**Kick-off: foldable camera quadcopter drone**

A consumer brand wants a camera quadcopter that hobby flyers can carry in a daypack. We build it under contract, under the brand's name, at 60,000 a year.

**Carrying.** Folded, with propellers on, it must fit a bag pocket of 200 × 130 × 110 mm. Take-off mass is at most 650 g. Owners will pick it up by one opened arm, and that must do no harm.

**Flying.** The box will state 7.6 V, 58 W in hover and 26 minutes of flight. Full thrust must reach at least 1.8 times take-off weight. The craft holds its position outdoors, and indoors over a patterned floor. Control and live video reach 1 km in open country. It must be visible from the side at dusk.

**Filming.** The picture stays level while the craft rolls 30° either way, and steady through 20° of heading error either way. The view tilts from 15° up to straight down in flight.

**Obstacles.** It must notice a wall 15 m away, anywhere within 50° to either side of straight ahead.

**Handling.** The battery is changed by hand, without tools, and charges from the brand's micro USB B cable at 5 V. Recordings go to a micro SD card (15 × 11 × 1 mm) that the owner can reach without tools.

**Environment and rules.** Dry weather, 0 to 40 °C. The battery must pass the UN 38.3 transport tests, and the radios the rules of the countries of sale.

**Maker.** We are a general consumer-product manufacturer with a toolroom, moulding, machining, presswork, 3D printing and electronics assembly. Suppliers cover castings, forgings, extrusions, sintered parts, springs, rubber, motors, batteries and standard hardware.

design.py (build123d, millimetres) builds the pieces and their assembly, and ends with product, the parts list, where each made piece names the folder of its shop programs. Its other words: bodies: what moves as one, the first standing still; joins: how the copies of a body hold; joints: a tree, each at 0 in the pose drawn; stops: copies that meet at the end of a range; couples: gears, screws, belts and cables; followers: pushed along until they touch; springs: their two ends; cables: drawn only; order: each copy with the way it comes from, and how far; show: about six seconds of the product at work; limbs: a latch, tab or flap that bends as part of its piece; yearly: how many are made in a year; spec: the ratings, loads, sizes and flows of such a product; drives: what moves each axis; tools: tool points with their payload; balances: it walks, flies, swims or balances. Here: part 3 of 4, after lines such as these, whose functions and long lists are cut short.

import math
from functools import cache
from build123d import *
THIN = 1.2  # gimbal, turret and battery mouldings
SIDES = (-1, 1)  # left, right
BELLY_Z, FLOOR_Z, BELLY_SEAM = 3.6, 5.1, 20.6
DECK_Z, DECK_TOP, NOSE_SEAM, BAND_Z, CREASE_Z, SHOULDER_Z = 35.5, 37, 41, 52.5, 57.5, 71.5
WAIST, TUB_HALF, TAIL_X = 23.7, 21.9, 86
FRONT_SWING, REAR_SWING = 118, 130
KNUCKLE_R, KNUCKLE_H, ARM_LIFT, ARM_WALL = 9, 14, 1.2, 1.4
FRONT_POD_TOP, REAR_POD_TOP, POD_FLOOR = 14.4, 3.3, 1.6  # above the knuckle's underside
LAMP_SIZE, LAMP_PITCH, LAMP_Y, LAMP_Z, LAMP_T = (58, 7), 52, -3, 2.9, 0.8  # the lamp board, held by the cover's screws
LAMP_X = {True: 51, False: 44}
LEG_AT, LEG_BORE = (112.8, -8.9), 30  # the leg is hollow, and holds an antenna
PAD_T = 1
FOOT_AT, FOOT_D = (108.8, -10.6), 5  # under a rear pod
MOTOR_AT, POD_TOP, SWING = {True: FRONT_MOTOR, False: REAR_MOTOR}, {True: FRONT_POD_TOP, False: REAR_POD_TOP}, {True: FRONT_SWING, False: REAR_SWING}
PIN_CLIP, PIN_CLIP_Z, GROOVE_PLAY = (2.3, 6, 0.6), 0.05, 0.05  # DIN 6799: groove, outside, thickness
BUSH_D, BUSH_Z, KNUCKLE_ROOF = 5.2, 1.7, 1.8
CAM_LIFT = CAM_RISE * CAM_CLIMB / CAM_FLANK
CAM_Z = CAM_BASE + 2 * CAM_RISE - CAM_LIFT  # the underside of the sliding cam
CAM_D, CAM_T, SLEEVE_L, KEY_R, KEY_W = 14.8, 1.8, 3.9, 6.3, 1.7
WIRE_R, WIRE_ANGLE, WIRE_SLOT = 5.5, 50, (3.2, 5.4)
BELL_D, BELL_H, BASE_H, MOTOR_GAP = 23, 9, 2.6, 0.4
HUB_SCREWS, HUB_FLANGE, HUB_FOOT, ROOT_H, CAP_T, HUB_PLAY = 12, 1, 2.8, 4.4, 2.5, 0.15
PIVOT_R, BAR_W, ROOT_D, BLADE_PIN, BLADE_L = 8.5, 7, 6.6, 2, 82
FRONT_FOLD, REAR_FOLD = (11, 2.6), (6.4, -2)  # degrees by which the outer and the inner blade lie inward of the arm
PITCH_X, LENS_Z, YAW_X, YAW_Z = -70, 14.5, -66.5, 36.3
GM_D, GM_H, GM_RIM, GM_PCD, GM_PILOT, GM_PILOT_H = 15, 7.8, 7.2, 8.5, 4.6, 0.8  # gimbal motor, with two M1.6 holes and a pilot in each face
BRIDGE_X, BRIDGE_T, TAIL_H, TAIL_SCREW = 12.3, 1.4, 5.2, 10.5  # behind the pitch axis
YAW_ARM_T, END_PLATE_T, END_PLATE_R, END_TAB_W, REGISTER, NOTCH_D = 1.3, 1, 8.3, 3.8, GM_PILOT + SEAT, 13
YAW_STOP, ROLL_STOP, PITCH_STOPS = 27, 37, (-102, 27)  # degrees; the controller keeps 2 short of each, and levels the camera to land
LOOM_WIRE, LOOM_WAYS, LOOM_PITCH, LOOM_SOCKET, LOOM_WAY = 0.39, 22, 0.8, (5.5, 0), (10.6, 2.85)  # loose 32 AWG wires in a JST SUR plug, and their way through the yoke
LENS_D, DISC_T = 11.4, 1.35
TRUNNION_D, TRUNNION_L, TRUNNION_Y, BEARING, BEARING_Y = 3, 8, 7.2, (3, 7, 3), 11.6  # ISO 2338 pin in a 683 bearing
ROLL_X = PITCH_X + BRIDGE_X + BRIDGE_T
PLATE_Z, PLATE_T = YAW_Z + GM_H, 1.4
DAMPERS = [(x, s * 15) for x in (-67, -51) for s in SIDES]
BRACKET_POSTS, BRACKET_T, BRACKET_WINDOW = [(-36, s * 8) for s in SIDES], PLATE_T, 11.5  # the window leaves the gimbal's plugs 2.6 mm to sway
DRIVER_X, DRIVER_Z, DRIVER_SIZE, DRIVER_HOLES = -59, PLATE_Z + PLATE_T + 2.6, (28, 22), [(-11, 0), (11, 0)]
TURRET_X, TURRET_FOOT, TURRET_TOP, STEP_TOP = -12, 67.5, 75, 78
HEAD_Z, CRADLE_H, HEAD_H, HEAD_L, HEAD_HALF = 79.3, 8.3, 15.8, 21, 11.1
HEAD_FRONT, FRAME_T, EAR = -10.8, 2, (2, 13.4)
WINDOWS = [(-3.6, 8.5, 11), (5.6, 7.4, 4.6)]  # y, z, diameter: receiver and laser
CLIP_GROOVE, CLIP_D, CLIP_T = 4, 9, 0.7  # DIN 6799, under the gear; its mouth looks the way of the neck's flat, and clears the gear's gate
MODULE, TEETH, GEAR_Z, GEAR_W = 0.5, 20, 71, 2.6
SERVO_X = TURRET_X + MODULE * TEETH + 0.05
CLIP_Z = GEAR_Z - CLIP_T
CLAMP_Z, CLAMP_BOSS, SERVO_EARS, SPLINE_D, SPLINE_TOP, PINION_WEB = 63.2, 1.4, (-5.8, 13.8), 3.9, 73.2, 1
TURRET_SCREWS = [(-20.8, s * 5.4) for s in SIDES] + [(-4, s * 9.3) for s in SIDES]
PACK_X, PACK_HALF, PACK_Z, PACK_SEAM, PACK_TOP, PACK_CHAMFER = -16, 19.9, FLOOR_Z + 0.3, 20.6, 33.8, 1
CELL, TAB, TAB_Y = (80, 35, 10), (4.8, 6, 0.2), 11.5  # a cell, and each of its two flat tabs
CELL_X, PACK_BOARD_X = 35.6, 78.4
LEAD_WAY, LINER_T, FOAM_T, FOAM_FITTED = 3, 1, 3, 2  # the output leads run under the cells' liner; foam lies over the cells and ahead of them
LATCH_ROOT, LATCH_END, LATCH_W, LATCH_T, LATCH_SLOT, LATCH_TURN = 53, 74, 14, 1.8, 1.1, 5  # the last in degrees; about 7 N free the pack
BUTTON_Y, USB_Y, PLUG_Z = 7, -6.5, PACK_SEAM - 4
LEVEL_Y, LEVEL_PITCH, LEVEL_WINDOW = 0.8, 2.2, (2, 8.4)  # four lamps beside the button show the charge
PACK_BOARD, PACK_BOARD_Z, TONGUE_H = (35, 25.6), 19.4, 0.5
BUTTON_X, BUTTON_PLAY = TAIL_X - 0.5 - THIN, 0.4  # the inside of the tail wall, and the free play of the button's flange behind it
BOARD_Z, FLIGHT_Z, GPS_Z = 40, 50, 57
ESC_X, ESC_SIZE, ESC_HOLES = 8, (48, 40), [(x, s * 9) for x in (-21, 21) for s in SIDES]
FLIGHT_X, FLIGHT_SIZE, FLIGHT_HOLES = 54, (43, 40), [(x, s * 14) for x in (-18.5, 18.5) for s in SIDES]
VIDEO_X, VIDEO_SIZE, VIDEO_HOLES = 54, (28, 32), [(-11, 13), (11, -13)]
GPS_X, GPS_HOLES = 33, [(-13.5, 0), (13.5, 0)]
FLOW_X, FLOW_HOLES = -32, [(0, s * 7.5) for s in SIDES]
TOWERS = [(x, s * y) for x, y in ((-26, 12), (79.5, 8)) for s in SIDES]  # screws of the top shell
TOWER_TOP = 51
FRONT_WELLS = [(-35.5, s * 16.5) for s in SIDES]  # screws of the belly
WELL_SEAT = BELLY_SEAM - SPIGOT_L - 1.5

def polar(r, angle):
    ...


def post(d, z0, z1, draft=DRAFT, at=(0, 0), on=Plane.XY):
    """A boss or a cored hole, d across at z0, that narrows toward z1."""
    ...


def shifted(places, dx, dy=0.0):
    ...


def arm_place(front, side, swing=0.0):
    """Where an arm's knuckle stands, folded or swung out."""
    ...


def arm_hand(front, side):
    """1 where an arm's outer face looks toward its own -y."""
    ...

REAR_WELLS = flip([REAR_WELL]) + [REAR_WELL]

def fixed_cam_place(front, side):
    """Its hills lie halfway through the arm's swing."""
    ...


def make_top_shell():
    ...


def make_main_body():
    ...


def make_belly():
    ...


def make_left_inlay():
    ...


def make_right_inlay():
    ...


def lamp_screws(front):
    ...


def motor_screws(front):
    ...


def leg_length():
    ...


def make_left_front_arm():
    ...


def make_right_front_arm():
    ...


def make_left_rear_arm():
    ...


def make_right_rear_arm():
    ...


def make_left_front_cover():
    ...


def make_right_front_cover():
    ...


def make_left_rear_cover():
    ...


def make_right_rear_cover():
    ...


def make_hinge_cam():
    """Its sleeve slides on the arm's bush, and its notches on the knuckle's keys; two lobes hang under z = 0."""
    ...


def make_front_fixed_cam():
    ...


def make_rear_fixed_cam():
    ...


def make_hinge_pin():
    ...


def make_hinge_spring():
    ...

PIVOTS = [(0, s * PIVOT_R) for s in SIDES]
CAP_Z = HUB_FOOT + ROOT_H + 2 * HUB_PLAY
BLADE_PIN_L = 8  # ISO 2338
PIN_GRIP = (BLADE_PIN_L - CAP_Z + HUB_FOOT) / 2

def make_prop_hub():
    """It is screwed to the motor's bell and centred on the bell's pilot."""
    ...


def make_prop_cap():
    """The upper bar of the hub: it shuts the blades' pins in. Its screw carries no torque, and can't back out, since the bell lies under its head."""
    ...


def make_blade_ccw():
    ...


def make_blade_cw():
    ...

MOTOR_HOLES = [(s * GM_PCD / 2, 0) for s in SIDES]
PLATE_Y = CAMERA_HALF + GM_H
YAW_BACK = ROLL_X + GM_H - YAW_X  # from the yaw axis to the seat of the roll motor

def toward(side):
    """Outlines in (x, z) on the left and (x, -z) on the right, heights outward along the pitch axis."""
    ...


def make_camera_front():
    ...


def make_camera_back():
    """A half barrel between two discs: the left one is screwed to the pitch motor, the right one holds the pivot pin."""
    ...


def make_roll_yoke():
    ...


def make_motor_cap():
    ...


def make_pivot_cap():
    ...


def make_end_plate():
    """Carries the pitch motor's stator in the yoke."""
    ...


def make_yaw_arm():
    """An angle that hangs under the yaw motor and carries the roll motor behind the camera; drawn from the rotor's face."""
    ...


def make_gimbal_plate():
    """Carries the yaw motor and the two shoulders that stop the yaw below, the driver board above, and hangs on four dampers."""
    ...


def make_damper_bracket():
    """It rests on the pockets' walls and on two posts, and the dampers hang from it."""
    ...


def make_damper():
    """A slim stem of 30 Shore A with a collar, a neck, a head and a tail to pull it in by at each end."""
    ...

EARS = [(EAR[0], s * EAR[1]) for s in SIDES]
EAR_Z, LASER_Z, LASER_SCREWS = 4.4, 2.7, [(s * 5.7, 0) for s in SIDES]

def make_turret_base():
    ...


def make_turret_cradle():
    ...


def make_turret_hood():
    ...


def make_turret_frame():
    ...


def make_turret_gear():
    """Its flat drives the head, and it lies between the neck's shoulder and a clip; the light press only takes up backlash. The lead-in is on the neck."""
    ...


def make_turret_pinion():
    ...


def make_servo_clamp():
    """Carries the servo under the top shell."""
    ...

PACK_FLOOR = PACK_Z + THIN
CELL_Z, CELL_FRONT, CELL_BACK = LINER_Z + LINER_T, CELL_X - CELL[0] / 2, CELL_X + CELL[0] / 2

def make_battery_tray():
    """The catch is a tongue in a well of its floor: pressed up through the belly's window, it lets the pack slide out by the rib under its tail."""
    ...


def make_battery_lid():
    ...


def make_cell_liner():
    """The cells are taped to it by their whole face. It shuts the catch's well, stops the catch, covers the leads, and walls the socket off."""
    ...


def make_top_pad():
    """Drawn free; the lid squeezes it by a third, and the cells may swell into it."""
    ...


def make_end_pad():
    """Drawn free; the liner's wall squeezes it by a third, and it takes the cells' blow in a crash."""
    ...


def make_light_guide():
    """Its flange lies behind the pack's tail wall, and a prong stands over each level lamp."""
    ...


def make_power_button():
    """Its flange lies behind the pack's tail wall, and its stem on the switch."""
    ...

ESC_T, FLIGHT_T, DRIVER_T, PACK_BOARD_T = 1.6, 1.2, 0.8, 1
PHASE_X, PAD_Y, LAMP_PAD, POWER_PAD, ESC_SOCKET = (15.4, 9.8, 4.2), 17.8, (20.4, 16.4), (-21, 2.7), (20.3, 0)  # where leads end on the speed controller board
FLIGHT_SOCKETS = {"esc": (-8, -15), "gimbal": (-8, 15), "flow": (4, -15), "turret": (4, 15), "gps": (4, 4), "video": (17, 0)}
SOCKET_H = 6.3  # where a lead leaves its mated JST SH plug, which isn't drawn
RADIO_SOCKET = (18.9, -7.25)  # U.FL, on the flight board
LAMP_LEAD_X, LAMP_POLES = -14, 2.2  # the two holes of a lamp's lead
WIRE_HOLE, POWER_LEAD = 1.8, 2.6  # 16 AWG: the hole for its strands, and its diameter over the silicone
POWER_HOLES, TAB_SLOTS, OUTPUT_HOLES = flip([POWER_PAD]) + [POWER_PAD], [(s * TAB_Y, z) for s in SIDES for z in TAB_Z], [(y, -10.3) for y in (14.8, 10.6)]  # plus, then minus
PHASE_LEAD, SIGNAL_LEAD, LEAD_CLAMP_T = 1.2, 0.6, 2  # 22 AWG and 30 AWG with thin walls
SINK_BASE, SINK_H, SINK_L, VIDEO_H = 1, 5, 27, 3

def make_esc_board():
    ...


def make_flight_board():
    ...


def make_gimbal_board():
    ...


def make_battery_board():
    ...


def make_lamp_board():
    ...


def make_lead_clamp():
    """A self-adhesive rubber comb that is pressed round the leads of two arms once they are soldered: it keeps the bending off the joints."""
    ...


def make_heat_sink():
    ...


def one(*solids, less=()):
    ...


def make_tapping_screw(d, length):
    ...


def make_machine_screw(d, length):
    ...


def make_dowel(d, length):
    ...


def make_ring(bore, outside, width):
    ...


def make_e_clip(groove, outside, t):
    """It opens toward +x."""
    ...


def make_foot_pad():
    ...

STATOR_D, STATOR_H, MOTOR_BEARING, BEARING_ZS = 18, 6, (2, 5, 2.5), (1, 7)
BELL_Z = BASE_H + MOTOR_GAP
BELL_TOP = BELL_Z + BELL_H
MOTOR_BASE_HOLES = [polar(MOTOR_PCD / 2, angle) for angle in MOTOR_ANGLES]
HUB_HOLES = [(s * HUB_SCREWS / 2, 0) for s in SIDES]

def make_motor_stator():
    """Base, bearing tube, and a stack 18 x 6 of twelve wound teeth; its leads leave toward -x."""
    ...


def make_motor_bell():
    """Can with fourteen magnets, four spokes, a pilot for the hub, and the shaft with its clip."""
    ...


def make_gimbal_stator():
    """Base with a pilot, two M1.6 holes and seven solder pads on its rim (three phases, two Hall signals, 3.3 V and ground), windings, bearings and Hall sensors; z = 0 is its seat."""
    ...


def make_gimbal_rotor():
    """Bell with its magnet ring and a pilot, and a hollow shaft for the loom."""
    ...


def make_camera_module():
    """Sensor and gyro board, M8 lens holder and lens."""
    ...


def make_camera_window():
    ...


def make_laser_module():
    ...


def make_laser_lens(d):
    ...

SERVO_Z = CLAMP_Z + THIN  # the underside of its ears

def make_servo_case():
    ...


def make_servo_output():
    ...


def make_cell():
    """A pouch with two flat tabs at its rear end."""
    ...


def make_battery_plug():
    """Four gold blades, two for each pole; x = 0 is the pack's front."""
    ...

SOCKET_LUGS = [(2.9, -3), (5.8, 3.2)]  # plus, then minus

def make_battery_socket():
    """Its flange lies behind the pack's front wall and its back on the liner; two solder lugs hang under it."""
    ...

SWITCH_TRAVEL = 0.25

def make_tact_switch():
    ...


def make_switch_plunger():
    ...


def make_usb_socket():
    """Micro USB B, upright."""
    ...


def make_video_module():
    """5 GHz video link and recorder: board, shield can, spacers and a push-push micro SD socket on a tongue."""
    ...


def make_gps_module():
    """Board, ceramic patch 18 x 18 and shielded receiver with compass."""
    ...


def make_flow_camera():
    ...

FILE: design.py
ANTENNA_D, ANTENNA_L = 3, (31, 26)  # for the control link in the left leg, and for the video link in the right


def make_antenna(length):
    return one(post(ANTENNA_D, 0, length, 0))


# ---------------------------------------------------------------- places

ARMS = [(front, side) for front in (True, False) for side in SIDES]  # left front, right front, left rear, right rear
UP, TO_TAIL, TO_NOSE = Rotation(180, 0, 0), Location(Plane((0, 0, 0), (0, 1, 0), (1, 0, 0))), Location(Plane((0, 0, 0), (0, 1, 0), (-1, 0, 0)))  # UP turns a screw's tip up; the others turn z along x
TO_LEFT, TO_RIGHT = Location(toward(-1)), Location(toward(1))
CAMERA, HEAD, YAW = Location((PITCH_X, 0, LENS_Z)), Location((TURRET_X, 0, HEAD_Z)), Location((YAW_X, 0, YAW_Z))
PLUG, SERVO = Location((PACK_X, 0, PLUG_Z)), Location((SERVO_X, 0, SERVO_Z))
GIMBAL_MOTORS = [Location((YAW_X, 0, PLATE_Z), (0, 0, 90)) * UP, Location((ROLL_X + GM_H, 0, LENS_Z)) * TO_NOSE, CAMERA * Location((0, -PLATE_Y, 0)) * TO_RIGHT]  # yaw, roll, pitch
ROOT_Z = HUB_FOOT + HUB_PLAY + ROOT_H / 2


def at(places, z, turn=Location(), base=Location()):
    return [base * Location((x, y, z)) * turn for x, y in places]


def on_arm(k, x, y, z):
    """A place on arm k, from a point of the arm whose outer face looks toward -y."""
    return arm_place(*ARMS[k]) * Location((x, y * arm_hand(*ARMS[k]), z))


def clip_place(k):
    """A hinge's clip opens along the channel under the fixed cam."""
    return fixed_cam_place(*ARMS[k]) * Location((0, 0, PIN_CLIP_Z), 90)


def motor_place(k):
    return on_arm(k, *MOTOR_AT[ARMS[k][0]], POD_TOP[ARMS[k][0]] - BASE_H)


def hub_place(k):
    return motor_place(k) * Location((0, 0, BELL_TOP))


def blade_fold(k, inner):
    return arm_hand(*ARMS[k]) * (FRONT_FOLD if ARMS[k][0] else REAR_FOLD)[inner]


def blade_place(k, inner):
    return hub_place(k) * Location((0, (1 if inner else -1) * arm_hand(*ARMS[k]) * PIVOT_R, ROOT_Z), (0, 0, 180 - blade_fold(k, inner)))


FOUR = range(4)
CW_ARMS, CCW_ARMS = ([k for k in FOUR if arm_hand(*ARMS[k]) == hand] for hand in (1, -1))
ROTOR_WALLS = (YAW_ARM_T + 0.06, BRIDGE_T, DISC_T)  # what each gimbal rotor's screws pass through
STATOR_WALLS = (PLATE_T, YAW_ARM_T, END_PLATE_T)

if __name__ == "__main__":
    cam, spring, hinge_pin, lamp = make_hinge_cam(), make_hinge_spring(), make_hinge_pin(), make_lamp_board()
    stator, bell, motor_bearing = make_motor_stator(), make_motor_bell(), make_ring(*MOTOR_BEARING)
    hub, cap, blade_pin, blade_cw, blade_ccw = make_prop_hub(), make_prop_cap(), make_dowel(BLADE_PIN, BLADE_PIN_L), make_blade_cw(), make_blade_ccw()
    gimbal_stator, gimbal_rotor, damper, cell, pad = make_gimbal_stator(), make_gimbal_rotor(), make_damper(), make_cell(), make_foot_pad()
    front_cam, rear_cam, hinge_clip = make_front_fixed_cam(), make_rear_fixed_cam(), make_e_clip(*PIN_CLIP)
    tapping, machine = make_tapping_screw, make_machine_screw
    assembly = Compound(children=[
        Location() * make_main_body(),  # Main body-1
        Location() * make_top_shell(),  # Top shell-1
        Location() * make_belly(),  # Belly cover-1
        Location() * make_left_inlay(),  # Left cheek inlay-1
        Location() * make_right_inlay(),  # Right cheek inlay-1
        *[place * tapping(2, 8) for place in at(TOWERS, TOWER_TOP - 1.5, UP)],  # Shell screw
        *[place * tapping(2, 8) for place in at(FRONT_WELLS + REAR_WELLS, WELL_SEAT, UP)],  # Belly screw
        arm_place(*ARMS[0]) * make_left_front_arm(),  # Left front arm-1
        arm_place(*ARMS[1]) * make_right_front_arm(),  # Right front arm-1
        arm_place(*ARMS[2]) * make_left_rear_arm(),  # Left rear arm-1
        arm_place(*ARMS[3]) * make_right_rear_arm(),  # Right rear arm-1
        arm_place(*ARMS[0]) * make_left_front_cover(),  # Left front cover-1
        arm_place(*ARMS[1]) * make_right_front_cover(),  # Right front cover-1
        arm_place(*ARMS[2]) * make_left_rear_cover(),  # Left rear cover-1
        arm_place(*ARMS[3]) * make_right_rear_cover(),  # Right rear cover-1
        *[on_arm(k, LAMP_X[ARMS[k][0]], LAMP_Y, LAMP_Z + LAMP_T) * UP * lamp for k in FOUR],  # Lamp board
        *[on_arm(k, x, y, LAMP_Z - 1.1) * UP * tapping(1.7, 6) for k in FOUR for x, y in lamp_screws(ARMS[k][0])],  # Cover screw
        *[place * pad for place in [on_arm(k, *LEG_AT, -leg_length()) for k in (0, 1)] + [on_arm(k, *FOOT_AT, PAD_T - FLOOR_Z - ARM_LIFT) for k in (2, 3)]],  # Foot pad
        on_arm(0, *LEG_AT, -LEG_BORE) * make_antenna(ANTENNA_L[0]),  # Control antenna-1
        on_arm(1, *LEG_AT, -LEG_BORE) * make_antenna(ANTENNA_L[1]),  # Video antenna-1
        *[on_arm(k, 0, 0, -ARM_LIFT) * hinge_pin for k in FOUR],  # Hinge pin
        *[fixed_cam_place(True, side) * front_cam for side in SIDES],  # Front fixed cam
        *[fixed_cam_place(False, side) * rear_cam for side in SIDES],  # Rear fixed cam
        *[clip_place(k) * hinge_clip for k in FOUR],  # Hinge clip
        *[on_arm(k, 0, 0, CAM_Z - ARM_LIFT) * cam for k in FOUR],  # Hinge cam
        *[on_arm(k, 0, 0, CAM_Z + CAM_T - ARM_LIFT) * spring for k in FOUR],  # Hinge spring
        *[motor_place(k) * stator for k in FOUR],  # Motor stator
        *[motor_place(k) * bell for k in FOUR],  # Motor bell
        *[motor_place(k) * Location((0, 0, z)) * motor_bearing for k in FOUR for z in BEARING_ZS],  # Motor bearing
        *[on_arm(k, x, y, POD_TOP[ARMS[k][0]] - BASE_H - POD_FLOOR) * UP * machine(2, 4) for k in FOUR for x, y in motor_screws(ARMS[k][0])],  # Motor screw
        *[hub_place(k) * hub for k in FOUR],  # Propeller hub
        *[hub_place(k) * Location((0, 0, CAP_Z)) * cap for k in FOUR],  # Hub cap
        *[place * blade_pin for k in FOUR for place in at(PIVOTS, HUB_FOOT - PIN_GRIP, base=hub_place(k))],  # Blade pin
        *[hub_place(k) * Location((0, 0, 1.9)) * UP * tapping(1.7, 5) for k in FOUR],  # Cap screw
        *[place * machine(2, 3) for k in FOUR for place in at(HUB_HOLES, HUB_FLANGE, base=hub_place(k))],  # Hub screw
        *[blade_place(k, inner) * blade_cw for k in CW_ARMS for inner in (0, 1)],  # Clockwise blade
        *[blade_place(k, inner) * blade_ccw for k in CCW_ARMS for inner in (0, 1)],  # Anticlockwise blade
        Location((0, 0, BAND_Z)) * make_damper_bracket(),  # Damper bracket-1
        *[place * tapping(2, 6) for place in at(BRACKET_POSTS, BAND_Z + BRACKET_T)],  # Bracket screw
        *[place * damper for place in at(DAMPERS, PLATE_Z + PLATE_T)],  # Damper
        Location((0, 0, PLATE_Z)) * make_gimbal_plate(),  # Gimbal plate-1
        Location((DRIVER_X, 0, DRIVER_Z)) * make_gimbal_board(),  # Gimbal board-1
        *[place * tapping(1.4, 4) for place in at(shifted(DRIVER_HOLES, DRIVER_X), DRIVER_Z + DRIVER_T)],  # Gimbal board screw
        *[place * gimbal_stator for place in GIMBAL_MOTORS],  # Gimbal stator
        *[place * gimbal_rotor for place in GIMBAL_MOTORS],  # Gimbal rotor
        *[place * machine(1.6, 3) for motor, wall in zip(GIMBAL_MOTORS, STATOR_WALLS) for place in at(MOTOR_HOLES, -wall, UP, motor)],  # Stator screw
        *[place * machine(1.6, 3) for motor, wall in zip(GIMBAL_MOTORS, ROTOR_WALLS) for place in at(MOTOR_HOLES, GM_H + wall, base=motor)],  # Rotor screw
        YAW * make_yaw_arm(),  # Yaw arm-1
        CAMERA * make_roll_yoke(),  # Roll yoke-1
        CAMERA * Location((0, -PLATE_Y, 0)) * TO_LEFT * make_end_plate(),  # End plate-1
        CAMERA * Location((TAIL_SCREW, -PLATE_Y - END_PLATE_T, 0)) * TO_LEFT * tapping(1.4, 4),  # End plate screw-1
        CAMERA * make_motor_cap(),  # Motor cap-1
        CAMERA * make_pivot_cap(),  # Pivot cap-1
        CAMERA * Location((0, BEARING_Y, 0)) * TO_RIGHT * make_ring(BEARING[0], 4.3, BEARING[2]),  # Pivot inner ring-1
        CAMERA * Location((0, BEARING_Y, 0)) * TO_RIGHT * make_ring(4.34, *BEARING[1:]),  # Pivot outer ring-1

        CAMERA * Location((0, TRUNNION_Y, 0)) * TO_RIGHT * make_dowel(TRUNNION_D, TRUNNION_L),  # Pivot pin-1
        CAMERA * make_camera_back(),  # Camera back-1
        CAMERA * make_camera_front(),  # Camera front-1
        CAMERA * make_camera_module(),  # Camera module-1
        CAMERA * make_camera_window(),  # Camera window-1
        Location() * make_turret_base(),  # Turret base-1
        Location() * make_servo_clamp(),  # Servo clamp-1
        *[place * tapping(1.7, 12) for place in at(TURRET_SCREWS, CLAMP_Z - CLAMP_BOSS, UP)],  # Turret screw
        SERVO * make_servo_case(),  # Servo case-1
        SERVO * make_servo_output(),  # Servo output-1
        *[place * tapping(1.4, 4) for place in at([(x, 0) for x in SERVO_EARS], 1, base=SERVO)],  # Servo screw
        Location((SERVO_X, 0, GEAR_Z)) * make_turret_pinion(),  # Turret pinion-1
        Location((SERVO_X, 0, SPLINE_TOP + PINION_WEB)) * machine(1.6, 5),  # Pinion screw-1
        Location((TURRET_X, 0, GEAR_Z)) * make_turret_gear(),  # Turret gear-1
        Location((TURRET_X, 0, CLIP_Z)) * make_e_clip(CLIP_GROOVE, CLIP_D, CLIP_T),  # Turret clip-1
        HEAD * make_turret_cradle(),  # Turret cradle-1
        HEAD * make_turret_hood(),  # Turret hood-1
        HEAD * make_turret_frame(),  # Turret frame-1
        *[place * tapping(1.4, 4) for place in at(EARS, EAR_Z - THIN, UP, HEAD)],  # Hood screw
        HEAD * make_laser_module(),  # Laser module-1
        HEAD * Location((HEAD_FRONT + 2.9, *WINDOWS[0][:2])) * TO_NOSE * make_laser_lens(WINDOWS[0][2]),  # Receiver lens-1
        HEAD * Location((HEAD_FRONT + 2.9, *WINDOWS[1][:2])) * TO_NOSE * make_laser_lens(WINDOWS[1][2]),  # Emitter lens-1
        *[place * machine(1.6, 3) for place in at(LASER_SCREWS, LASER_Z - 1.3, UP, HEAD)],  # Laser screw
        Location((ESC_X, 0, BOARD_Z)) * make_esc_board(),  # Speed controller board-1
        *[Location((ESC_X, 0, BOARD_Z + ESC_T), (0, 0, angle)) * make_lead_clamp() for angle in (180, 0)],  # Lead clamp
        Location((FLIGHT_X, 0, FLIGHT_Z)) * make_flight_board(),  # Flight board-1
        *[place * tapping(2, 6) for place in at(shifted(ESC_HOLES, ESC_X), BOARD_Z + ESC_T) + at(shifted(FLIGHT_HOLES, FLIGHT_X), FLIGHT_Z + FLIGHT_T) + at(shifted(GPS_HOLES, GPS_X), GPS_Z, UP)],  # Board screw
        Location((VIDEO_X, 0, BOARD_Z)) * make_video_module(),  # Video module-1
        Location((VIDEO_X, 0, BOARD_Z + VIDEO_H)) * make_heat_sink(),  # Heat sink-1
        *[place * tapping(2, 8) for place in at(shifted(VIDEO_HOLES, VIDEO_X), BOARD_Z + VIDEO_H + SINK_BASE)],  # Heat sink screw
        Location((GPS_X, 0, GPS_Z)) * make_gps_module(),  # Satellite module-1
        Location((FLOW_X, 0, FLOOR_Z + 5)) * make_flow_camera(),  # Flow camera-1
        *[place * tapping(1.7, 5) for place in at(shifted(FLOW_HOLES, FLOW_X), FLOOR_Z + 6)],  # Flow camera screw
        PLUG * make_battery_plug(),  # Battery plug-1
        Location() * make_battery_tray(),  # Battery tray-1
        Location() * make_battery_lid(),  # Battery lid-1
        Location() * make_cell_liner(),  # Cell liner-1
        Location((CELL_X, 0, CELL_Z + 2 * CELL[2])) * make_top_pad(),  # Top pad-1
        Location((CELL_FRONT, 0, CELL_Z + CELL[2])) * TO_NOSE * make_end_pad(),  # End pad-1
        Location((BUTTON_X - 0.06, LEVEL_Y, PACK_SEAM)) * TO_TAIL * make_light_guide(),  # Light guide-1
        PLUG * make_battery_socket(),  # Battery socket-1
        *[Location((CELL_X, 0, CELL_Z + k * CELL[2])) * cell for k in (0, 1)],  # Cell
        Location((PACK_BOARD_X, 0, PACK_BOARD_Z)) * TO_TAIL * make_battery_board(),  # Battery board-1
        Location((PACK_BOARD_X + PACK_BOARD_T, BUTTON_Y, PACK_SEAM)) * TO_TAIL * make_tact_switch(),  # Power switch-1
        Location((PACK_BOARD_X + PACK_BOARD_T, BUTTON_Y, PACK_SEAM)) * TO_TAIL * make_switch_plunger(),  # Switch plunger-1
        Location((PACK_BOARD_X + PACK_BOARD_T, USB_Y, PACK_SEAM)) * TO_TAIL * make_usb_socket(),  # Charging socket-1
        Location((BUTTON_X - BUTTON_PLAY, BUTTON_Y, PACK_SEAM)) * TO_TAIL * make_power_button(),  # Power button-1
    ])


# ---------------------------------------------------------------- product

GREY, DARK, BLACK, SMOKE = "#77787b plastic", "#4a4b4d plastic", "#1c1c1e plastic", "#38393b plastic"
ARM_NAMES = ["left front", "right front", "left rear", "right rear"]
Z, DOWN = [0, 0, 1], [0, 0, -1]


def made(name, material, finish, **more):
    return {name: {"folder": name.lower().replace(" ", "_"), "material": material, "finish": finish, **more}}


def bought(name, what, **more):
    return {name: {"bought": what, **more}}


def copies(name, *numbers):
    return [f"{name}-{n}" for n in numbers]


def share(name, k, count):
    """The copies of a piece that belong to unit k."""
    return copies(name, *range(k * count + 1, (k + 1) * count + 1))


def xyz(place):
    return [round(v, 3) for v in place.position]


def tapped(d, pitch, places, z0, z1):
    return [{"male": False, "d": d, "pitch": pitch, "from": [x, y, z0], "to": [x, y, z1]} for x, y in places]


def arm(k):
    return f"{ARM_NAMES[k].capitalize()} arm-1"


def cover(k):
    return f"{ARM_NAMES[k].capitalize()} cover-1"


def blade(k, inner):
    group, name = (CW_ARMS, "Clockwise") if k in CW_ARMS else (CCW_ARMS, "Anticlockwise")
    return f"{name} blade-{2 * group.index(k) + inner + 1}"


def blade_body(k, inner):
    return f"{ARM_NAMES[k]} {'inner' if inner else 'outer'} blade"


def carrier(k):
    """The piece that carries hinge k's fixed cam and its stop."""
    return "Main body-1" if ARMS[k][0] else "Belly cover-1"


def fixed_cam_copy(k):
    return f"{'Front' if ARMS[k][0] else 'Rear'} fixed cam-{k % 2 + 1}"


def swing(k):
    return SWING[ARMS[k][0]]


def blade_out(k, inner):
    """The turn that brings a blade from folded to flying."""
    return (-90 if inner else 90) * arm_hand(*ARMS[k]) + blade_fold(k, inner)


MOTOR = "brushless outrunner motor 1806 1700 KV 7.6 V 45 W"
GIMBAL_MOTOR = "brushless gimbal motor 1503 with hollow shaft and Hall sensors 7.6 V 1 W"
SERVO_UNIT = "micro servo 2.5 g 5 V 0.5 W"
SWITCH = "tactile switch 5.2 x 5.2 with snap dome 12 V 50 mA"
ANTENNAS = [["Control antenna-1"], ["Video antenna-1"], [], []]  # in each arm
LASER = "laser ranging module 20 m 5 V 0.4 W"

pieces = {
    **made("Main body", "PC-ABS", GREY), **made("Top shell", "PC-ABS", GREY), **made("Belly cover", "PC-ABS", GREY),
    **made("Left cheek inlay", "ABS", "#838487 plastic"), **made("Right cheek inlay", "ABS", "#838487 plastic"),
    **{name: piece for where in ARM_NAMES for name, piece in (made(f"{where.capitalize()} arm", "PA6-GF30", "#68696c plastic") | made(f"{where.capitalize()} cover", "PC", SMOKE)).items()},
    **made("Hinge pin", "stainless steel 420", "steel"), **made("Hinge cam", "acetal (POM)", "white plastic"), **made("Hinge spring", "spring steel", "steel"), **made("Front fixed cam", "PA6-GF30", BLACK), **made("Rear fixed cam", "PA6-GF30", BLACK),
    **made("Propeller hub", "PA6-GF30", BLACK), **made("Hub cap", "PA6-GF30", BLACK), **made("Clockwise blade", "PA6-GF30", "#56575a plastic"), **made("Anticlockwise blade", "PA6-GF30", "#56575a plastic"),
    **made("Damper bracket", "PC-ABS", BLACK), **made("Damper", "silicone", "grey rubber"), **made("Gimbal plate", "PC-ABS", BLACK), **made("Yaw arm", "PA6-GF30", DARK), **made("Roll yoke", "PC-ABS", DARK),
    **made("End plate", "aluminium 5052-H32", "aluminium"), **made("Motor cap", "PC-ABS", DARK), **made("Pivot cap", "PC-ABS", DARK), **made("Camera back", "ABS", DARK), **made("Camera front", "ABS", DARK),
    **made("Turret base", "ABS", GREY), **made("Servo clamp", "ABS", BLACK), **made("Turret pinion", "PA6", "white plastic"), **made("Turret gear", "acetal (POM)", "white plastic"),
    **made("Turret cradle", "PC", "#68696c plastic"), **made("Turret hood", "ABS", GREY), **made("Turret frame", "ABS", GREY),
    **made("Battery tray", "PC-ABS V0", GREY), **made("Battery lid", "PC-ABS V0", GREY), **made("Power button", "ABS", DARK), **made("Lead clamp", "rubber", "black rubber"), **made("Heat sink", "aluminium 6063-T6", "aluminium"),
    **made("Cell liner", "PC-ABS V0", BLACK), **made("Top pad", "foam", "black rubber"), **made("End pad", "foam", "black rubber"), **made("Light guide", "PC", "clear"),
    **made("Speed controller board", "FR4", "black"), **made("Flight board", "FR4", "green"), **made("Gimbal board", "FR4", "black"), **made("Battery board", "FR4", "green"), **made("Lamp board", "FR4", "white"),
    # every screw that goes into metal has a locking patch on its thread, which isn't drawn
    **{name: {"bought": size, "finish": "blackened steel"} for size, names in {
        "TAPPING 2x8": ["Shell screw", "Belly screw", "Heat sink screw"], "TAPPING 2x6": ["Board screw", "Bracket screw"], "TAPPING 1.7x12": ["Turret screw"], "TAPPING 1.7x6": ["Cover screw"], "TAPPING 1.7x5": ["Cap screw", "Flow camera screw"],
        "TAPPING 1.4x4": ["Gimbal board screw", "End plate screw", "Servo screw", "Hood screw"], "ISO7045 M2x4": ["Motor screw"], "ISO7045 M2x3": ["Hub screw"], "ISO7045 M1.6x5": ["Pinion screw"], "ISO7045 M1.6x3": ["Stator screw", "Rotor screw", "Laser screw"]}.items() for name in names},
    **bought("Blade pin", f"ISO2338 {BLADE_PIN}x{BLADE_PIN_L}"), **bought("Pivot pin", f"ISO2338 {TRUNNION_D}x{TRUNNION_L}"), **bought("Turret clip", f"DIN6799 {CLIP_GROOVE}"), **bought("Hinge clip", f"DIN6799 {PIN_CLIP[0]}"), **bought("Foot pad", f"FOOT {FOOT_D}x{PAD_T}"),
    **bought("Pivot inner ring", "BEARING 683"), **bought("Pivot outer ring", "BEARING 683"),
    **bought("Motor stator", MOTOR, finish="copper", material="steel", grams=10.5, threads=tapped(2, 0.4, MOTOR_BASE_HOLES, 0, BASE_H)),
    **bought("Motor bell", MOTOR, finish="aluminium", material="steel", grams=8, threads=tapped(2, 0.4, HUB_HOLES, BELL_TOP, BELL_TOP - 2)),
    **bought("Motor bearing", MOTOR, finish="steel", material="steel", grams=0.25),
    **bought("Gimbal stator", GIMBAL_MOTOR, finish="copper", material="steel", grams=3.6, threads=tapped(1.6, 0.35, MOTOR_HOLES, 0, 2.2)),
    **bought("Gimbal rotor", GIMBAL_MOTOR, finish="blackened steel", material="steel", grams=3.4, threads=tapped(1.6, 0.35, MOTOR_HOLES, GM_H, 5.7)),
    **bought("Camera module", "camera module 1/3.2 inch CMOS with M8 lens and gyro 3.3 V 0.5 W", finish="black plastic", material="plastic", grams=4),
    **bought("Camera window", "coated glass disc 11.4 x 0.5", finish="clear", material="glass", grams=0.13),
    **bought("Servo case", SERVO_UNIT, finish="black plastic", material="plastic", grams=2.3), **bought("Servo output", SERVO_UNIT, finish="white plastic", material="plastic", grams=0.2, threads=tapped(1.6, 0.35, [(0, 0)], SPLINE_TOP - SERVO_Z, 4)),
    **bought("Laser module", LASER, finish="black plastic", material="plastic", grams=8, threads=tapped(1.6, 0.35, LASER_SCREWS, LASER_Z, LASER_Z + 2.5)),
    **bought("Receiver lens", LASER, finish="chrome", material="glass", grams=0.2), **bought("Emitter lens", LASER, finish="chrome", material="glass", grams=0.05),
    **bought("Video module", "5 GHz video link and recorder module with push-push micro SD socket 5 V 2 W", finish="steel", material="FR4", grams=8),
    **bought("Satellite module", "GPS and compass module with patch antenna 5 V 0.2 W", finish="#c9b79c plastic", material="FR4", grams=9),
    **bought("Flow camera", "optical flow camera module 5 V 0.2 W", finish="black plastic", material="FR4", grams=1.5),
    **bought("Control antenna", "sleeve antenna 2.4 GHz with coaxial lead and U.FL plug", finish="black plastic", material="brass", grams=0.9),
    **bought("Video antenna", "sleeve dipole antenna 5 GHz with coaxial lead and U.FL plug", finish="black plastic", material="brass", grams=0.8),
    **bought("Battery plug", "blade battery connector 4 pole 30 A, plug", finish="black plastic", material="plastic", grams=2.5), **bought("Battery socket", "blade battery connector 4 pole 30 A, socket", finish="black plastic", material="plastic", grams=2),
    **bought("Power switch", SWITCH, finish="steel", material="plastic", grams=0.08), **bought("Switch plunger", SWITCH, finish="black plastic", material="plastic", grams=0.02),
    **bought("Charging socket", "micro USB B socket, upright, 5 V 1.8 A", finish="steel", material="steel", grams=0.3),
    **bought("Cell", "lithium polymer pouch cell 103580 3.8 V 3400 mAh 10 C", finish="aluminium", material="aluminium", grams=68),
}

bodies = {"frame": ["Main body-1"]}
joints, stops, followers, springs, drives = [], [], [], [], []
joins = [["Left cheek inlay-1", "Main body-1", "glue"], ["Right cheek inlay-1", "Main body-1", "glue"], ["Motor cap-1", "Roll yoke-1", "glue"], ["Pivot cap-1", "Roll yoke-1", "glue"], ["Pivot outer ring-1", "Pivot cap-1", "glue"],
         ["Pivot pin-1", "Camera back-1", "glue"], ["Pivot inner ring-1", "Pivot pin-1", "press"], ["Camera module-1", "Camera front-1", "glue"],
         ["Power switch-1", "Battery board-1", "solder"], ["Charging socket-1", "Battery board-1", "solder"], ["Camera front-1", "Camera back-1", "glue"], ["Camera window-1", "Camera front-1", "glue"], ["Turret gear-1", "Turret cradle-1", "press"],
         ["Turret pinion-1", "Servo output-1", "press"], ["Turret frame-1", "Turret hood-1", "glue"], ["Battery lid-1", "Battery tray-1", "weld"], ["Light guide-1", "Battery tray-1", "glue"],
         ["Cell liner-1", "Battery tray-1", "glue"], ["Cell-1", "Cell liner-1", "glue"], ["Cell-2", "Cell-1", "glue"], ["Top pad-1", "Cell-2", "glue"], ["End pad-1", "Cell-1", "glue"], *([cell, "Battery board-1", "solder"] for cell in copies("Cell", 1, 2)),
         *([clamp, "Speed controller board-1", "glue"] for clamp in copies("Lead clamp", 1, 2))]
for k, where in enumerate(ARM_NAMES):
    n, (front, side) = k + 1, ARMS[k]
    name, rotor, cam_name = f"{where} arm", f"{where} rotor", f"{where} cam"
    first = {} if front else {f"{ARM_NAMES[k - 2]} arm": FRONT_SWING}  # a front arm's leg stands in the way of the rear arm
    spread = first | {name: swing(k)}
    flying = spread | {blade_body(k, inner): blade_out(k, inner) for inner in (0, 1)}
    bodies[name] = [arm(k), cover(k), f"Lamp board-{n}", *share("Cover screw", k, 2), f"Foot pad-{n}", f"Hinge spring-{n}", f"Motor stator-{n}", *share("Motor bearing", k, 2), *share("Motor screw", k, 3), *ANTENNAS[k]]
    bodies[cam_name] = [f"Hinge cam-{n}"]
    bodies[rotor] = [f"Motor bell-{n}", f"Propeller hub-{n}", f"Hub cap-{n}", f"Cap screw-{n}", *share("Blade pin", k, 2), *share("Hub screw", k, 2)]
    joints += [{"name": name, "type": "hinge", "on": "frame", "moves": name, "at": xyz(on_arm(k, 0, 0, KNUCKLE_H / 2)), "axis": [0, 0, side if front else -side], "range": [0, swing(k)], "after": first, "lifted": True, "holds_by": [f"Hinge cam-{n}", fixed_cam_copy(k)]},
               {"name": cam_name, "type": "slide", "on": name, "moves": cam_name, "at": xyz(on_arm(k, 0, 0, CAM_Z - ARM_LIFT)), "axis": Z, "range": [-0.2, CAM_LIFT + 0.05]},
               {"name": rotor, "type": "hinge", "on": name, "moves": rotor, "at": xyz(motor_place(k) * Location((0, 0, BELL_Z + 2))), "axis": DOWN if k in CW_ARMS else Z, "after": flying}]
    for inner in (0, 1):
        bodies[blade_body(k, inner)] = [blade(k, inner)]
        # A blade swings freely, and its own pull of 50 to 100 N holds it out and level in flight; at rest only friction keeps it, and its range is given from the folded pose
        joints.append({"name": blade_body(k, inner), "type": "hinge", "on": rotor, "moves": blade_body(k, inner), "at": xyz(blade_place(k, inner)), "axis": Z, "holds_by": "load",
                       "range": sorted([0, blade_out(k, inner) + math.copysign(80, blade_out(k, inner))]), "after": spread | ({blade_body(k, 0): blade_out(k, 0)} if inner else {})})
    stops.append({"joint": name, "at": swing(k), "between": [arm(k), carrier(k)]})
    followers.append({"joint": cam_name, "between": [f"Hinge cam-{n}", fixed_cam_copy(k)], "toward": -1})
    springs.append({"copy": f"Hinge spring-{n}", "from": [cam_name, xyz(on_arm(k, 0, 0, CAM_Z + CAM_T - ARM_LIFT))], "to": [name, xyz(on_arm(k, 0, 0, KNUCKLE_H - KNUCKLE_ROOF))]})
    drives.append({"joint": rotor, "by": [f"Motor stator-{n}", f"Motor bell-{n}"], "rated": 0.025, "peak": 0.032, "speed": 60000, "brake": False})  # 6 A at 5.6 mN m per ampere; 10,000 rpm
    joins += [[f"Foot pad-{n}", arm(k), "glue"], *([antenna, arm(k), "glue"] for antenna in ANTENNAS[k])]

bodies |= {
    "yaw": ["Yaw arm-1", "Gimbal rotor-1", "Gimbal stator-2", *share("Rotor screw", 0, 2), *share("Stator screw", 1, 2)],
    "roll": ["Roll yoke-1", "Gimbal rotor-2", "Gimbal stator-3", *share("Rotor screw", 1, 2), *share("Stator screw", 2, 2), "End plate-1", "End plate screw-1", "Motor cap-1", "Pivot cap-1", "Pivot outer ring-1"],
    "camera": ["Camera back-1", "Camera front-1", "Camera module-1", "Camera window-1", "Gimbal rotor-3", *share("Rotor screw", 2, 2), "Pivot pin-1", "Pivot inner ring-1"],
    "turret": ["Turret cradle-1", "Turret hood-1", "Turret frame-1", "Turret gear-1", "Turret clip-1", "Laser module-1", "Receiver lens-1", "Emitter lens-1", *copies("Hood screw", 1, 2), *copies("Laser screw", 1, 2)],
    "pinion": ["Turret pinion-1", "Servo output-1", "Pinion screw-1"],
    "battery": ["Battery tray-1", "Battery lid-1", "Cell liner-1", "Top pad-1", "End pad-1", "Light guide-1", "Battery socket-1", "Cell-1", "Cell-2", "Battery board-1", "Power switch-1", "Charging socket-1"],
    "button": ["Power button-1", "Switch plunger-1"],
}
joints += [
    {"name": "gimbal yaw", "type": "hinge", "on": "frame", "moves": "yaw", "at": [YAW_X, 0, YAW_Z + GM_H / 2], "axis": Z, "range": [-YAW_STOP, YAW_STOP]},
    {"name": "gimbal roll", "type": "hinge", "on": "yaw", "moves": "roll", "at": [ROLL_X + GM_H / 2, 0, LENS_Z], "axis": [1, 0, 0], "range": [-ROLL_STOP, ROLL_STOP]},
    {"name": "gimbal pitch", "type": "hinge", "on": "roll", "moves": "camera", "at": xyz(CAMERA), "axis": [0, 1, 0], "range": list(PITCH_STOPS)},
    {"name": "turret", "type": "hinge", "on": "frame", "moves": "turret", "at": [TURRET_X, 0, STEP_TOP - 2], "axis": Z, "range": [-60, 60]},
    {"name": "servo", "type": "hinge", "on": "frame", "moves": "pinion", "at": [SERVO_X, 0, SERVO_Z + 3], "axis": Z},
    {"name": "battery", "type": "slide", "on": "frame", "moves": "battery", "at": [CELL_X, 0, PACK_SEAM], "axis": [1, 0, 0], "range": [0, 104], "comes_out": True, "after": {"catch": LATCH_TURN}, "holds_by": ["Battery tray-1", "Belly cover-1"]},
    {"name": "power button", "type": "slide", "on": "battery", "moves": "button", "at": [TAIL_X - 1, BUTTON_Y, PACK_SEAM], "axis": [-1, 0, 0], "range": [0, SWITCH_TRAVEL]},
]
stops.append({"joint": "power button", "at": SWITCH_TRAVEL, "between": ["Switch plunger-1", "Power switch-1"]})
stops += [{"joint": f"gimbal {axis}", "at": angle, "between": pair} for axis, angles, pair in (
    ("yaw", (-YAW_STOP, YAW_STOP), ["Yaw arm-1", "Gimbal plate-1"]), ("roll", (-ROLL_STOP, ROLL_STOP), ["Roll yoke-1", "Yaw arm-1"]), ("pitch", PITCH_STOPS, ["Camera back-1", "Pivot cap-1"])) for angle in angles]
drives += [{"joint": f"gimbal {axis}", "by": [f"Gimbal stator-{n}", f"Gimbal rotor-{n}"], "rated": 0.005, "peak": 0.008, "speed": 100, "brake": False} for n, axis in enumerate(("yaw", "roll", "pitch"), 1)]
drives.append({"joint": "turret", "by": ["Servo case-1", "Servo output-1"], "rated": 0.02, "peak": 0.05, "speed": 400, "brake": False})


def put(names, way=None, travel=30, **more):
    return {"put": [names] if isinstance(names, str) else names, **({"from": way, "travel": travel} if way else {}), **more}


def group(name, *steps):
    return {"group": name, "steps": list(steps)}


def propeller_steps(k):
    n, name = k + 1, f"{ARM_NAMES[k]} propeller"
    return [group(name, put(f"Propeller hub-{n}"), put(share("Blade pin", k, 2), Z), put(blade(k, 1), Z), put(blade(k, 0), Z), put(f"Hub cap-{n}", Z), put(f"Cap screw-{n}", DOWN)), put(f"@{name}", Z), put(share("Hub screw", k, 2), Z)]


def arm_steps(k):
    """An arm is built aside with its motor, lamp, cover and hinge, which a hand press shuts while the clip goes on; a rear arm with its propeller too."""
    n, name = k + 1, f"{ARM_NAMES[k]} arm"
    clip_way = [round(v, 3) for v in (clip_place(k) * Location((-11, 0, 0))).position - clip_place(k).position]
    return [group(name, put(arm(k)), *(put(antenna, Z, 50) for antenna in ANTENNAS[k]), put([f"Motor stator-{n}", f"Motor bell-{n}", *share("Motor bearing", k, 2)], Z), put(share("Motor screw", k, 3), DOWN, 50),
                  put(f"Lamp board-{n}", DOWN), put(cover(k), DOWN, 50), put(share("Cover screw", k, 2), DOWN), put(f"Foot pad-{n}", DOWN),
                  put(f"Hinge pin-{n}", Z), put(f"Hinge spring-{n}", DOWN), put(f"Hinge cam-{n}", DOWN), put(fixed_cam_copy(k), DOWN), put(f"Hinge clip-{n}", path=[clip_way, [0, 0, -20]]),
                  *([] if ARMS[k][0] else propeller_steps(k))), put(f"@{name}", Z, 70)]


LEFT, RIGHT, FORE, AFT = [0, -1, 0], [0, 1, 0], [-1, 0, 0], [1, 0, 0]
order = [
    put("Main body-1"), put("Left cheek inlay-1", LEFT), put("Right cheek inlay-1", RIGHT),
    # the belly comes first, and its leads are fed up through the deck
    group("belly", put("Belly cover-1"), put("Flow camera-1", Z), put(copies("Flow camera screw", 1, 2), Z), put("Battery plug-1", Z), *arm_steps(2), *arm_steps(3)),
    put("@belly", DOWN, 60), put(copies("Belly screw", 1, 2, 3, 4), DOWN),
    put("Speed controller board-1", Z), put(copies("Board screw", 1, 2, 3, 4), Z), put("Video module-1", Z), put("Heat sink-1", Z), put(copies("Heat sink screw", 1, 2), Z),
    # with the bay open, the leads of the arms and of the battery plug are soldered to the speed controller from above; the clamps follow
    *arm_steps(0), *arm_steps(1), put(copies("Lead clamp", 1, 2), Z), put("Flight board-1", Z), put(copies("Board screw", 5, 6, 7, 8), Z),
    # the loom's loose ends are threaded down the three shafts, and soldered to each motor and to the camera as it is fitted
    group("gimbal", put("Gimbal plate-1"), put(copies("Damper", 1, 2, 3, 4), Z), put(["Gimbal stator-1", "Gimbal rotor-1"], DOWN), put(share("Stator screw", 0, 2), Z), put("Yaw arm-1", DOWN), put(share("Rotor screw", 0, 2), DOWN, 40),
          put(["Gimbal stator-2", "Gimbal rotor-2"], FORE, 40), put(share("Stator screw", 1, 2), AFT), put("Roll yoke-1", FORE, 40), put(share("Rotor screw", 1, 2), FORE, 40),
          group("pitch motor", put(["Gimbal stator-3", "Gimbal rotor-3"]), put("End plate-1", LEFT), put(share("Stator screw", 2, 2), LEFT)),
          put("Camera back-1", FORE), put("@pitch motor", LEFT), put("End plate screw-1", LEFT), put(share("Rotor screw", 2, 2), RIGHT, 45), put("Camera module-1", FORE), put("Camera front-1", FORE), put("Camera window-1", FORE),
          put("Motor cap-1", LEFT), put("Pivot pin-1", RIGHT), group("pivot", put("Pivot cap-1"), put(["Pivot inner ring-1", "Pivot outer ring-1"], LEFT)), put("@pivot", RIGHT), put("Gimbal board-1", Z), put(copies("Gimbal board screw", 1, 2), Z)),
    # the dampers' upper tails pass the bracket, and are pulled home from above
    put("Damper bracket-1", Z), put(copies("Bracket screw", 1, 2), Z), put("@gimbal", DOWN, 60),
    # the turret is screwed to the top shell from inside
    group("top", put("Top shell-1"), put("Satellite module-1", DOWN), put(copies("Board screw", 9, 10), DOWN),
          group("turret", put("Turret cradle-1"), put(["Laser module-1", "Receiver lens-1", "Emitter lens-1"], Z), put(copies("Laser screw", 1, 2), DOWN), put("Turret hood-1", Z), put(copies("Hood screw", 1, 2), DOWN), put("Turret frame-1", FORE),
                put("Turret base-1", DOWN), put("Turret gear-1", DOWN), put("Turret clip-1", path=[[-7, 0, 0], [0, 0, -20]])), put("@turret", Z),
          group("servo", put("Servo clamp-1"), put(["Servo case-1", "Servo output-1"], Z), put(copies("Servo screw", 1, 2), Z), put("Turret pinion-1", Z), put("Pinion screw-1", Z)), put("@servo", DOWN, 40), put(copies("Turret screw", 1, 2, 3, 4), DOWN, 40)),
    put("@top", Z, 60), put(copies("Shell screw", 1, 2, 3, 4), DOWN, 60), *propeller_steps(0), *propeller_steps(1),
    # the socket's leads and the cells' tabs are soldered to the board on the bench, from its free side; then all goes into the tray as one
    group("battery", put("Battery tray-1"), put("Light guide-1", Z),
          group("cells", put("Cell-1"), put("Cell-2", Z), put("End pad-1", FORE), put("Cell liner-1", DOWN), put("Battery socket-1", FORE),
                group("pack board", put("Battery board-1"), put(["Power switch-1", "Switch plunger-1"], AFT), put("Charging socket-1", AFT)), put("@pack board", AFT), put("Top pad-1", Z)),
          put("@cells", Z, 40), put("Power button-1", Z), put("Battery lid-1", Z)), put("@battery", AFT, 110),
]


def lead(d, colour, *stops):
    """A cable through stops (body, point) or (body, point, direction); where no direction is given it runs smoothly on."""
    points = [Vector(stop[1].position if isinstance(stop[1], Location) else stop[1]) for stop in stops]
    legs = [(b - a).normalized() for a, b in zip(points, points[1:])]
    ways = [Vector(stop[2]) if len(stop) > 2 else before + after for stop, before, after in zip(stops, legs[:1] + legs, legs + legs[-1:])]
    return {"d": d, "finish": f"{colour} rubber", "through": [[stop[0], [round(v, 2) for v in point], [round(v, 3) for v in way.normalized()]] for stop, point, way in zip(stops, points, ways)]}


def twin(*stops):
    return [lead(SIGNAL_LEAD, colour, *((body, Vector(point) + Vector(0, 0.3 * s, 0), *way) for body, point, *way in stops)) for s, colour in zip(SIDES, ("red", "black"))]


def fixed(*points):
    return [("frame", point) for point in points]


def through_arm(k, lane, radius, aside, start=None):
    """Along an arm's channel at height `lane`, and up through the slot beside its hinge pin."""
    body, front = f"{ARM_NAMES[k]} arm", ARMS[k][0]
    x, y = (Rotation(0, 0, WIRE_ANGLE) * Location((radius, aside, 0))).position.to_tuple()[:2]
    run = [(body, on_arm(k, along, 0.2, lane)) for along in (lamp_screws(front)[1][0], 60, 45, lamp_screws(front)[0][0]) if start is None or along < start]
    return [*run, (body, on_arm(k, x + 6.5, min(y, 3.2), 7.4 + 0.15 * lane)), (body, on_arm(k, x, y, KNUCKLE_H - 0.6), Z)]


def into_bay(k, strand):
    """From a knuckle into the electronics bay, with slack for the arm's swing."""
    front, side = ARMS[k]
    if front:
        return fixed((-28.5 + 1.2 * strand, side * 26.5, 57.6), (-23 + strand, side * (20 + 0.6 * strand), 57.4), (-15, side * (16.4 + 0.8 * strand), 54 + 0.5 * strand))
    x = 55.8 + 1.3 * strand
    return [("frame", (55.6 + 0.5 * strand, side * (27.4 - 1.2 * strand), 27.6)), ("frame", (x, side * 21.1, 35), Z), ("frame", (x, side * 20.6, 38.5)), ("frame", (47, side * 19, 43.6 + 1.25 * strand), FORE)]


def onto_esc(x, y):
    top = BOARD_Z + ESC_T
    return [("frame", (ESC_X + x, y, top + LEAD_CLAMP_T + 0.1), DOWN), ("frame", (ESC_X + x, y, top), DOWN)]


def arm_leads(k):
    (front, side), body = ARMS[k], f"{ARM_NAMES[k]} arm"
    (x, y), seat, way = MOTOR_AT[front], POD_TOP[front] - BASE_H, -1 if front else 1
    for n, colour in enumerate(("red", "black", "yellow")):
        across_motor = y + 1.3 * (n - 1)
        leave = [(x - 6.5, across_motor, seat + 1.4), (x - 11, across_motor, seat - 0.6), (x - 19, across_motor + 2.5, 7.2 + n)] if front else [(x - 6.5, across_motor, seat + 1), (x - 14.5, across_motor, seat + 1.1), (x - 22, across_motor + 2, 3.6 + n)]
        pad = way * PHASE_X[n if front else 2 - n]
        arch = [] if front else [("frame", (ESC_X + pad + 6, side * PAD_Y, 47.6 + 0.5 * n), FORE)]
        yield lead(PHASE_LEAD, colour, *((body, on_arm(k, *point)) for point in leave), *through_arm(k, 6 + 1.25 * n, WIRE_R - 0.7, 1.3 * (n - 1)), *into_bay(k, n), *arch, *onto_esc(pad, side * PAD_Y))
    start = LAMP_X[front] + LAMP_LEAD_X
    for s, colour in zip(SIDES, ("blue", "white")):
        pad_y = side * (LAMP_PAD[1] + s * LAMP_POLES / 2)
        arch = [] if front else [("frame", (ESC_X + LAMP_PAD[0] + 5, side * (17.6 + 0.3 * s), 47.2), FORE)]
        pole = -s * arm_hand(front, side)  # the lamp board is the same in arms of both hands; white is the supply
        leave = [(body, on_arm(k, start, LAMP_Y + pole * LAMP_POLES / 2, LAMP_Z + LAMP_T), Z), (body, on_arm(k, start - 3.5, LAMP_Y + 1 + 0.6 * pole, 6.8))]
        yield lead(SIGNAL_LEAD, colour, *leave, *through_arm(k, 4.8 + 0.3 * s, WIRE_R + 0.7, 0.3 * s - 0.8, start - 8), *into_bay(k, 3 + 0.2 * s), *arch, *onto_esc(way * LAMP_PAD[0], pad_y))
    if front:
        leave = [(body, on_arm(k, *LEG_AT, ANTENNA_L[k] - LEG_BORE), Z), (body, on_arm(k, LEG_AT[0] - 1, -8, 3.6)), (body, on_arm(k, 108, -7.3, 5.8)), (body, on_arm(k, 92, -2, 6))]
        x, y, z = FLIGHT_X + RADIO_SOCKET[0], RADIO_SOCKET[1], FLIGHT_Z + FLIGHT_T + 1.9
        to_flight = [*fixed((10, -16.5, 53.6), (30, -12, 53.4), (46, -9.5, 54)), ("frame", (x - 2, y, z), AFT)]
        to_video = [*fixed((10, 12, 50.5), (30, 9.5, 47)), ("frame", (VIDEO_X - 12, 8, BOARD_Z + 2), AFT)]
        yield lead(0.8, "grey", *leave, *through_arm(k, 9.8, WIRE_R + 0.7, 0.8), *into_bay(k, 4), *(to_video if k else to_flight))


def socket(name, toward_board=False):
    """The two stops at which a lead stands in a socket of the flight board."""
    x, y = FLIGHT_SOCKETS[name]
    stops = [("frame", (FLIGHT_X + x, y, FLIGHT_Z + FLIGHT_T + h), DOWN if toward_board else Z) for h in (SOCKET_H, SOCKET_H + 0.5)]
    return stops[::-1] if toward_board else stops


def pack_leads():
    """From the pack's board to its socket the two leads lie side by side, so that their fields cancel at the compass."""
    z, bend = PACK_FLOOR + LEAD_WAY / 2 - 0.1, 3 * POWER_LEAD + 0.1
    for (y, v), (x, lug), lane, colour in zip(OUTPUT_HOLES, SOCKET_LUGS, (13.8, 11.1), ("red", "black")):
        stops = [((PACK_BOARD_X, y, PACK_BOARD_Z + v), FORE), ((68, lane, z), FORE), ((PACK_X + x + bend, lane, z), FORE), ((PACK_X + x, lane - bend, z), LEFT)]
        yield lead(POWER_LEAD, colour, *(("battery", *stop) for stop in stops + [((PACK_X + x, lug, z), LEFT)] * (lane - bend > lug + 0.1)))


def strand(stops, r, angle):
    """The stops of one wire that lies r off the middle of a bundle."""
    off, last = Vector(0, *polar(r, angle)), Vector(FORE)
    for body, point, way in stops:
        way = Vector(way).normalized()
        if last.cross(way).length > 1e-6:
            off = off.rotate(Axis((0, 0, 0), last.cross(way)), last.get_angle(way))
        last = way
        yield body, Vector(point) + off, way

def gimbal_loom():
    """Five wires end on the rim of each motor and five at the camera. Ground and 3.3 V go from rim to rim, for the Hall sensors, and on to the camera.
    So 17 pass the yaw shaft in a bundle of 2 mm, 12 the roll shaft and 7 the pitch shaft, all of 2.6 mm bore, and twist there."""
    back, (way_x, way_z), top = YAW_X + YAW_BACK, LOOM_WAY, DRIVER_Z - 1.05
    yoke = lambda x, y, z: (PITCH_X + x, y, LENS_Z + z)
    to_roll = [("frame", (YAW_X + 2.4, 0, top), FORE), ("frame", (YAW_X, 0, top - 2.4), DOWN), ("yaw", (YAW_X, 0, YAW_Z - 1.4), DOWN), ("yaw", (YAW_X + 2.6, 0, YAW_Z - 4), AFT), ("yaw", (back - 4, 0, YAW_Z - 4), AFT)]
    to_pitch = [*to_roll, ("yaw", (back + 1.3, 0, YAW_Z - 4), AFT), ("yaw", (back + 3.6, 0, YAW_Z - 6.3), DOWN), ("yaw", (back + 3.6, 0, LENS_Z + 2.3), DOWN), ("yaw", (back + 1.3, 0, LENS_Z), FORE),
                ("roll", yoke(BRIDGE_X + 0.8, 0, 0), FORE), ("roll", yoke(way_x + 0.3, -1.3, 1.7), (0, -0.6, 0.8)), ("roll", yoke(way_x, -4.2, way_z), LEFT), ("roll", yoke(way_x, -14, way_z), LEFT)]
    to_camera = [*to_pitch, ("roll", yoke(way_x, -18.5, way_z), LEFT), ("roll", yoke(way_x - 1.9, -20.4, way_z), FORE), ("roll", yoke(4, -20.4, way_z - 0.1), (-1, 0, -0.2)), ("roll", yoke(1.35, -20.4, 1.35), (-1, 0, -1)),
                 ("roll", yoke(0, -18.5, 0), RIGHT), ("camera", yoke(0, -9, 0), RIGHT), ("camera", yoke(-0.7, -5.5, 0), RIGHT)]
    pads, rim_at = [0.4 * n for n in range(-2, 3)], lambda off: math.sqrt(GM_RIM ** 2 - off ** 2)
    on_yaw = lambda y, *via: [("frame", (YAW_X + 8.7, y, PLATE_Z + 1.5), DOWN), ("frame", (YAW_X + 8.7, y, PLATE_Z + 0.4), DOWN), *(("frame", (YAW_X + x, y, PLATE_Z - 1.1), FORE) for x in (*via, rim_at(y)))]
    on_roll = lambda y, z=YAW_Z - 8: [("yaw", (back - 1.1, y, z), DOWN), ("yaw", (back - 1.1, y, LENS_Z + rim_at(y)), DOWN)]
    on_pitch = lambda y, z=way_z: [("roll", yoke(rim_at(z), y + 1.1 - PLATE_Y, z), FORE)]
    leaving = lambda stops: [(body, point, -Vector(way)) for body, point, way in reversed(stops)]
    way_y = lambda n: ((LOOM_WAYS - 1) / 2 - n) * LOOM_PITCH
    yaw = [on_yaw(y) for y in (2, 1.2, 0.4, -0.4, -1.2)]
    roll = [[*strand(to_roll, 2 * LOOM_WIRE, 60 * n), *on_roll(y)] for n, y in enumerate(pads)]
    pitch = [[*strand(to_pitch, math.sqrt(3) * LOOM_WIRE, 30 + 60 * n), *on_pitch(y)] for n, y in enumerate(pads)]
    camera = [list(strand(to_camera, LOOM_WIRE * (n > 0), 60 * n)) for n in range(7)]
    supply = [on_yaw(way_y(len(roll) + n), GM_RIM) for n in (0, 1)]
    for n, stops in enumerate(roll + supply + camera[2:3] + yaw + camera[3:] + pitch):
        yield lead(LOOM_WIRE, "black", ("frame", (DRIVER_X + LOOM_SOCKET[0] - 2.8, way_y(n), top), FORE), *stops)
    for n, (s, wire) in enumerate(zip(SIDES, camera)):  # each pad of the supply takes two wires, side by side
        y, pad = way_y(len(roll) + n) - 0.4, pads[-1 - n]
        yield lead(LOOM_WIRE, "black", *leaving(on_yaw(y, GM_RIM)), ("frame", (YAW_X + GM_RIM, y, top), FORE), *wire[:len(to_roll)], *on_roll(1.8 * s))
        yield lead(LOOM_WIRE, "black", *leaving(on_roll(1.4 * s, YAW_Z - 6.6)), *wire[len(to_roll):len(to_pitch)], *on_pitch(pad, way_z + 0.4))
        yield lead(LOOM_WIRE, "black", *leaving(on_pitch(pad, way_z + 0.8)), ("roll", yoke(way_x - 1.9, pad + 1.1 - PLATE_Y, way_z + 0.6), AFT), *wire[len(to_pitch):])
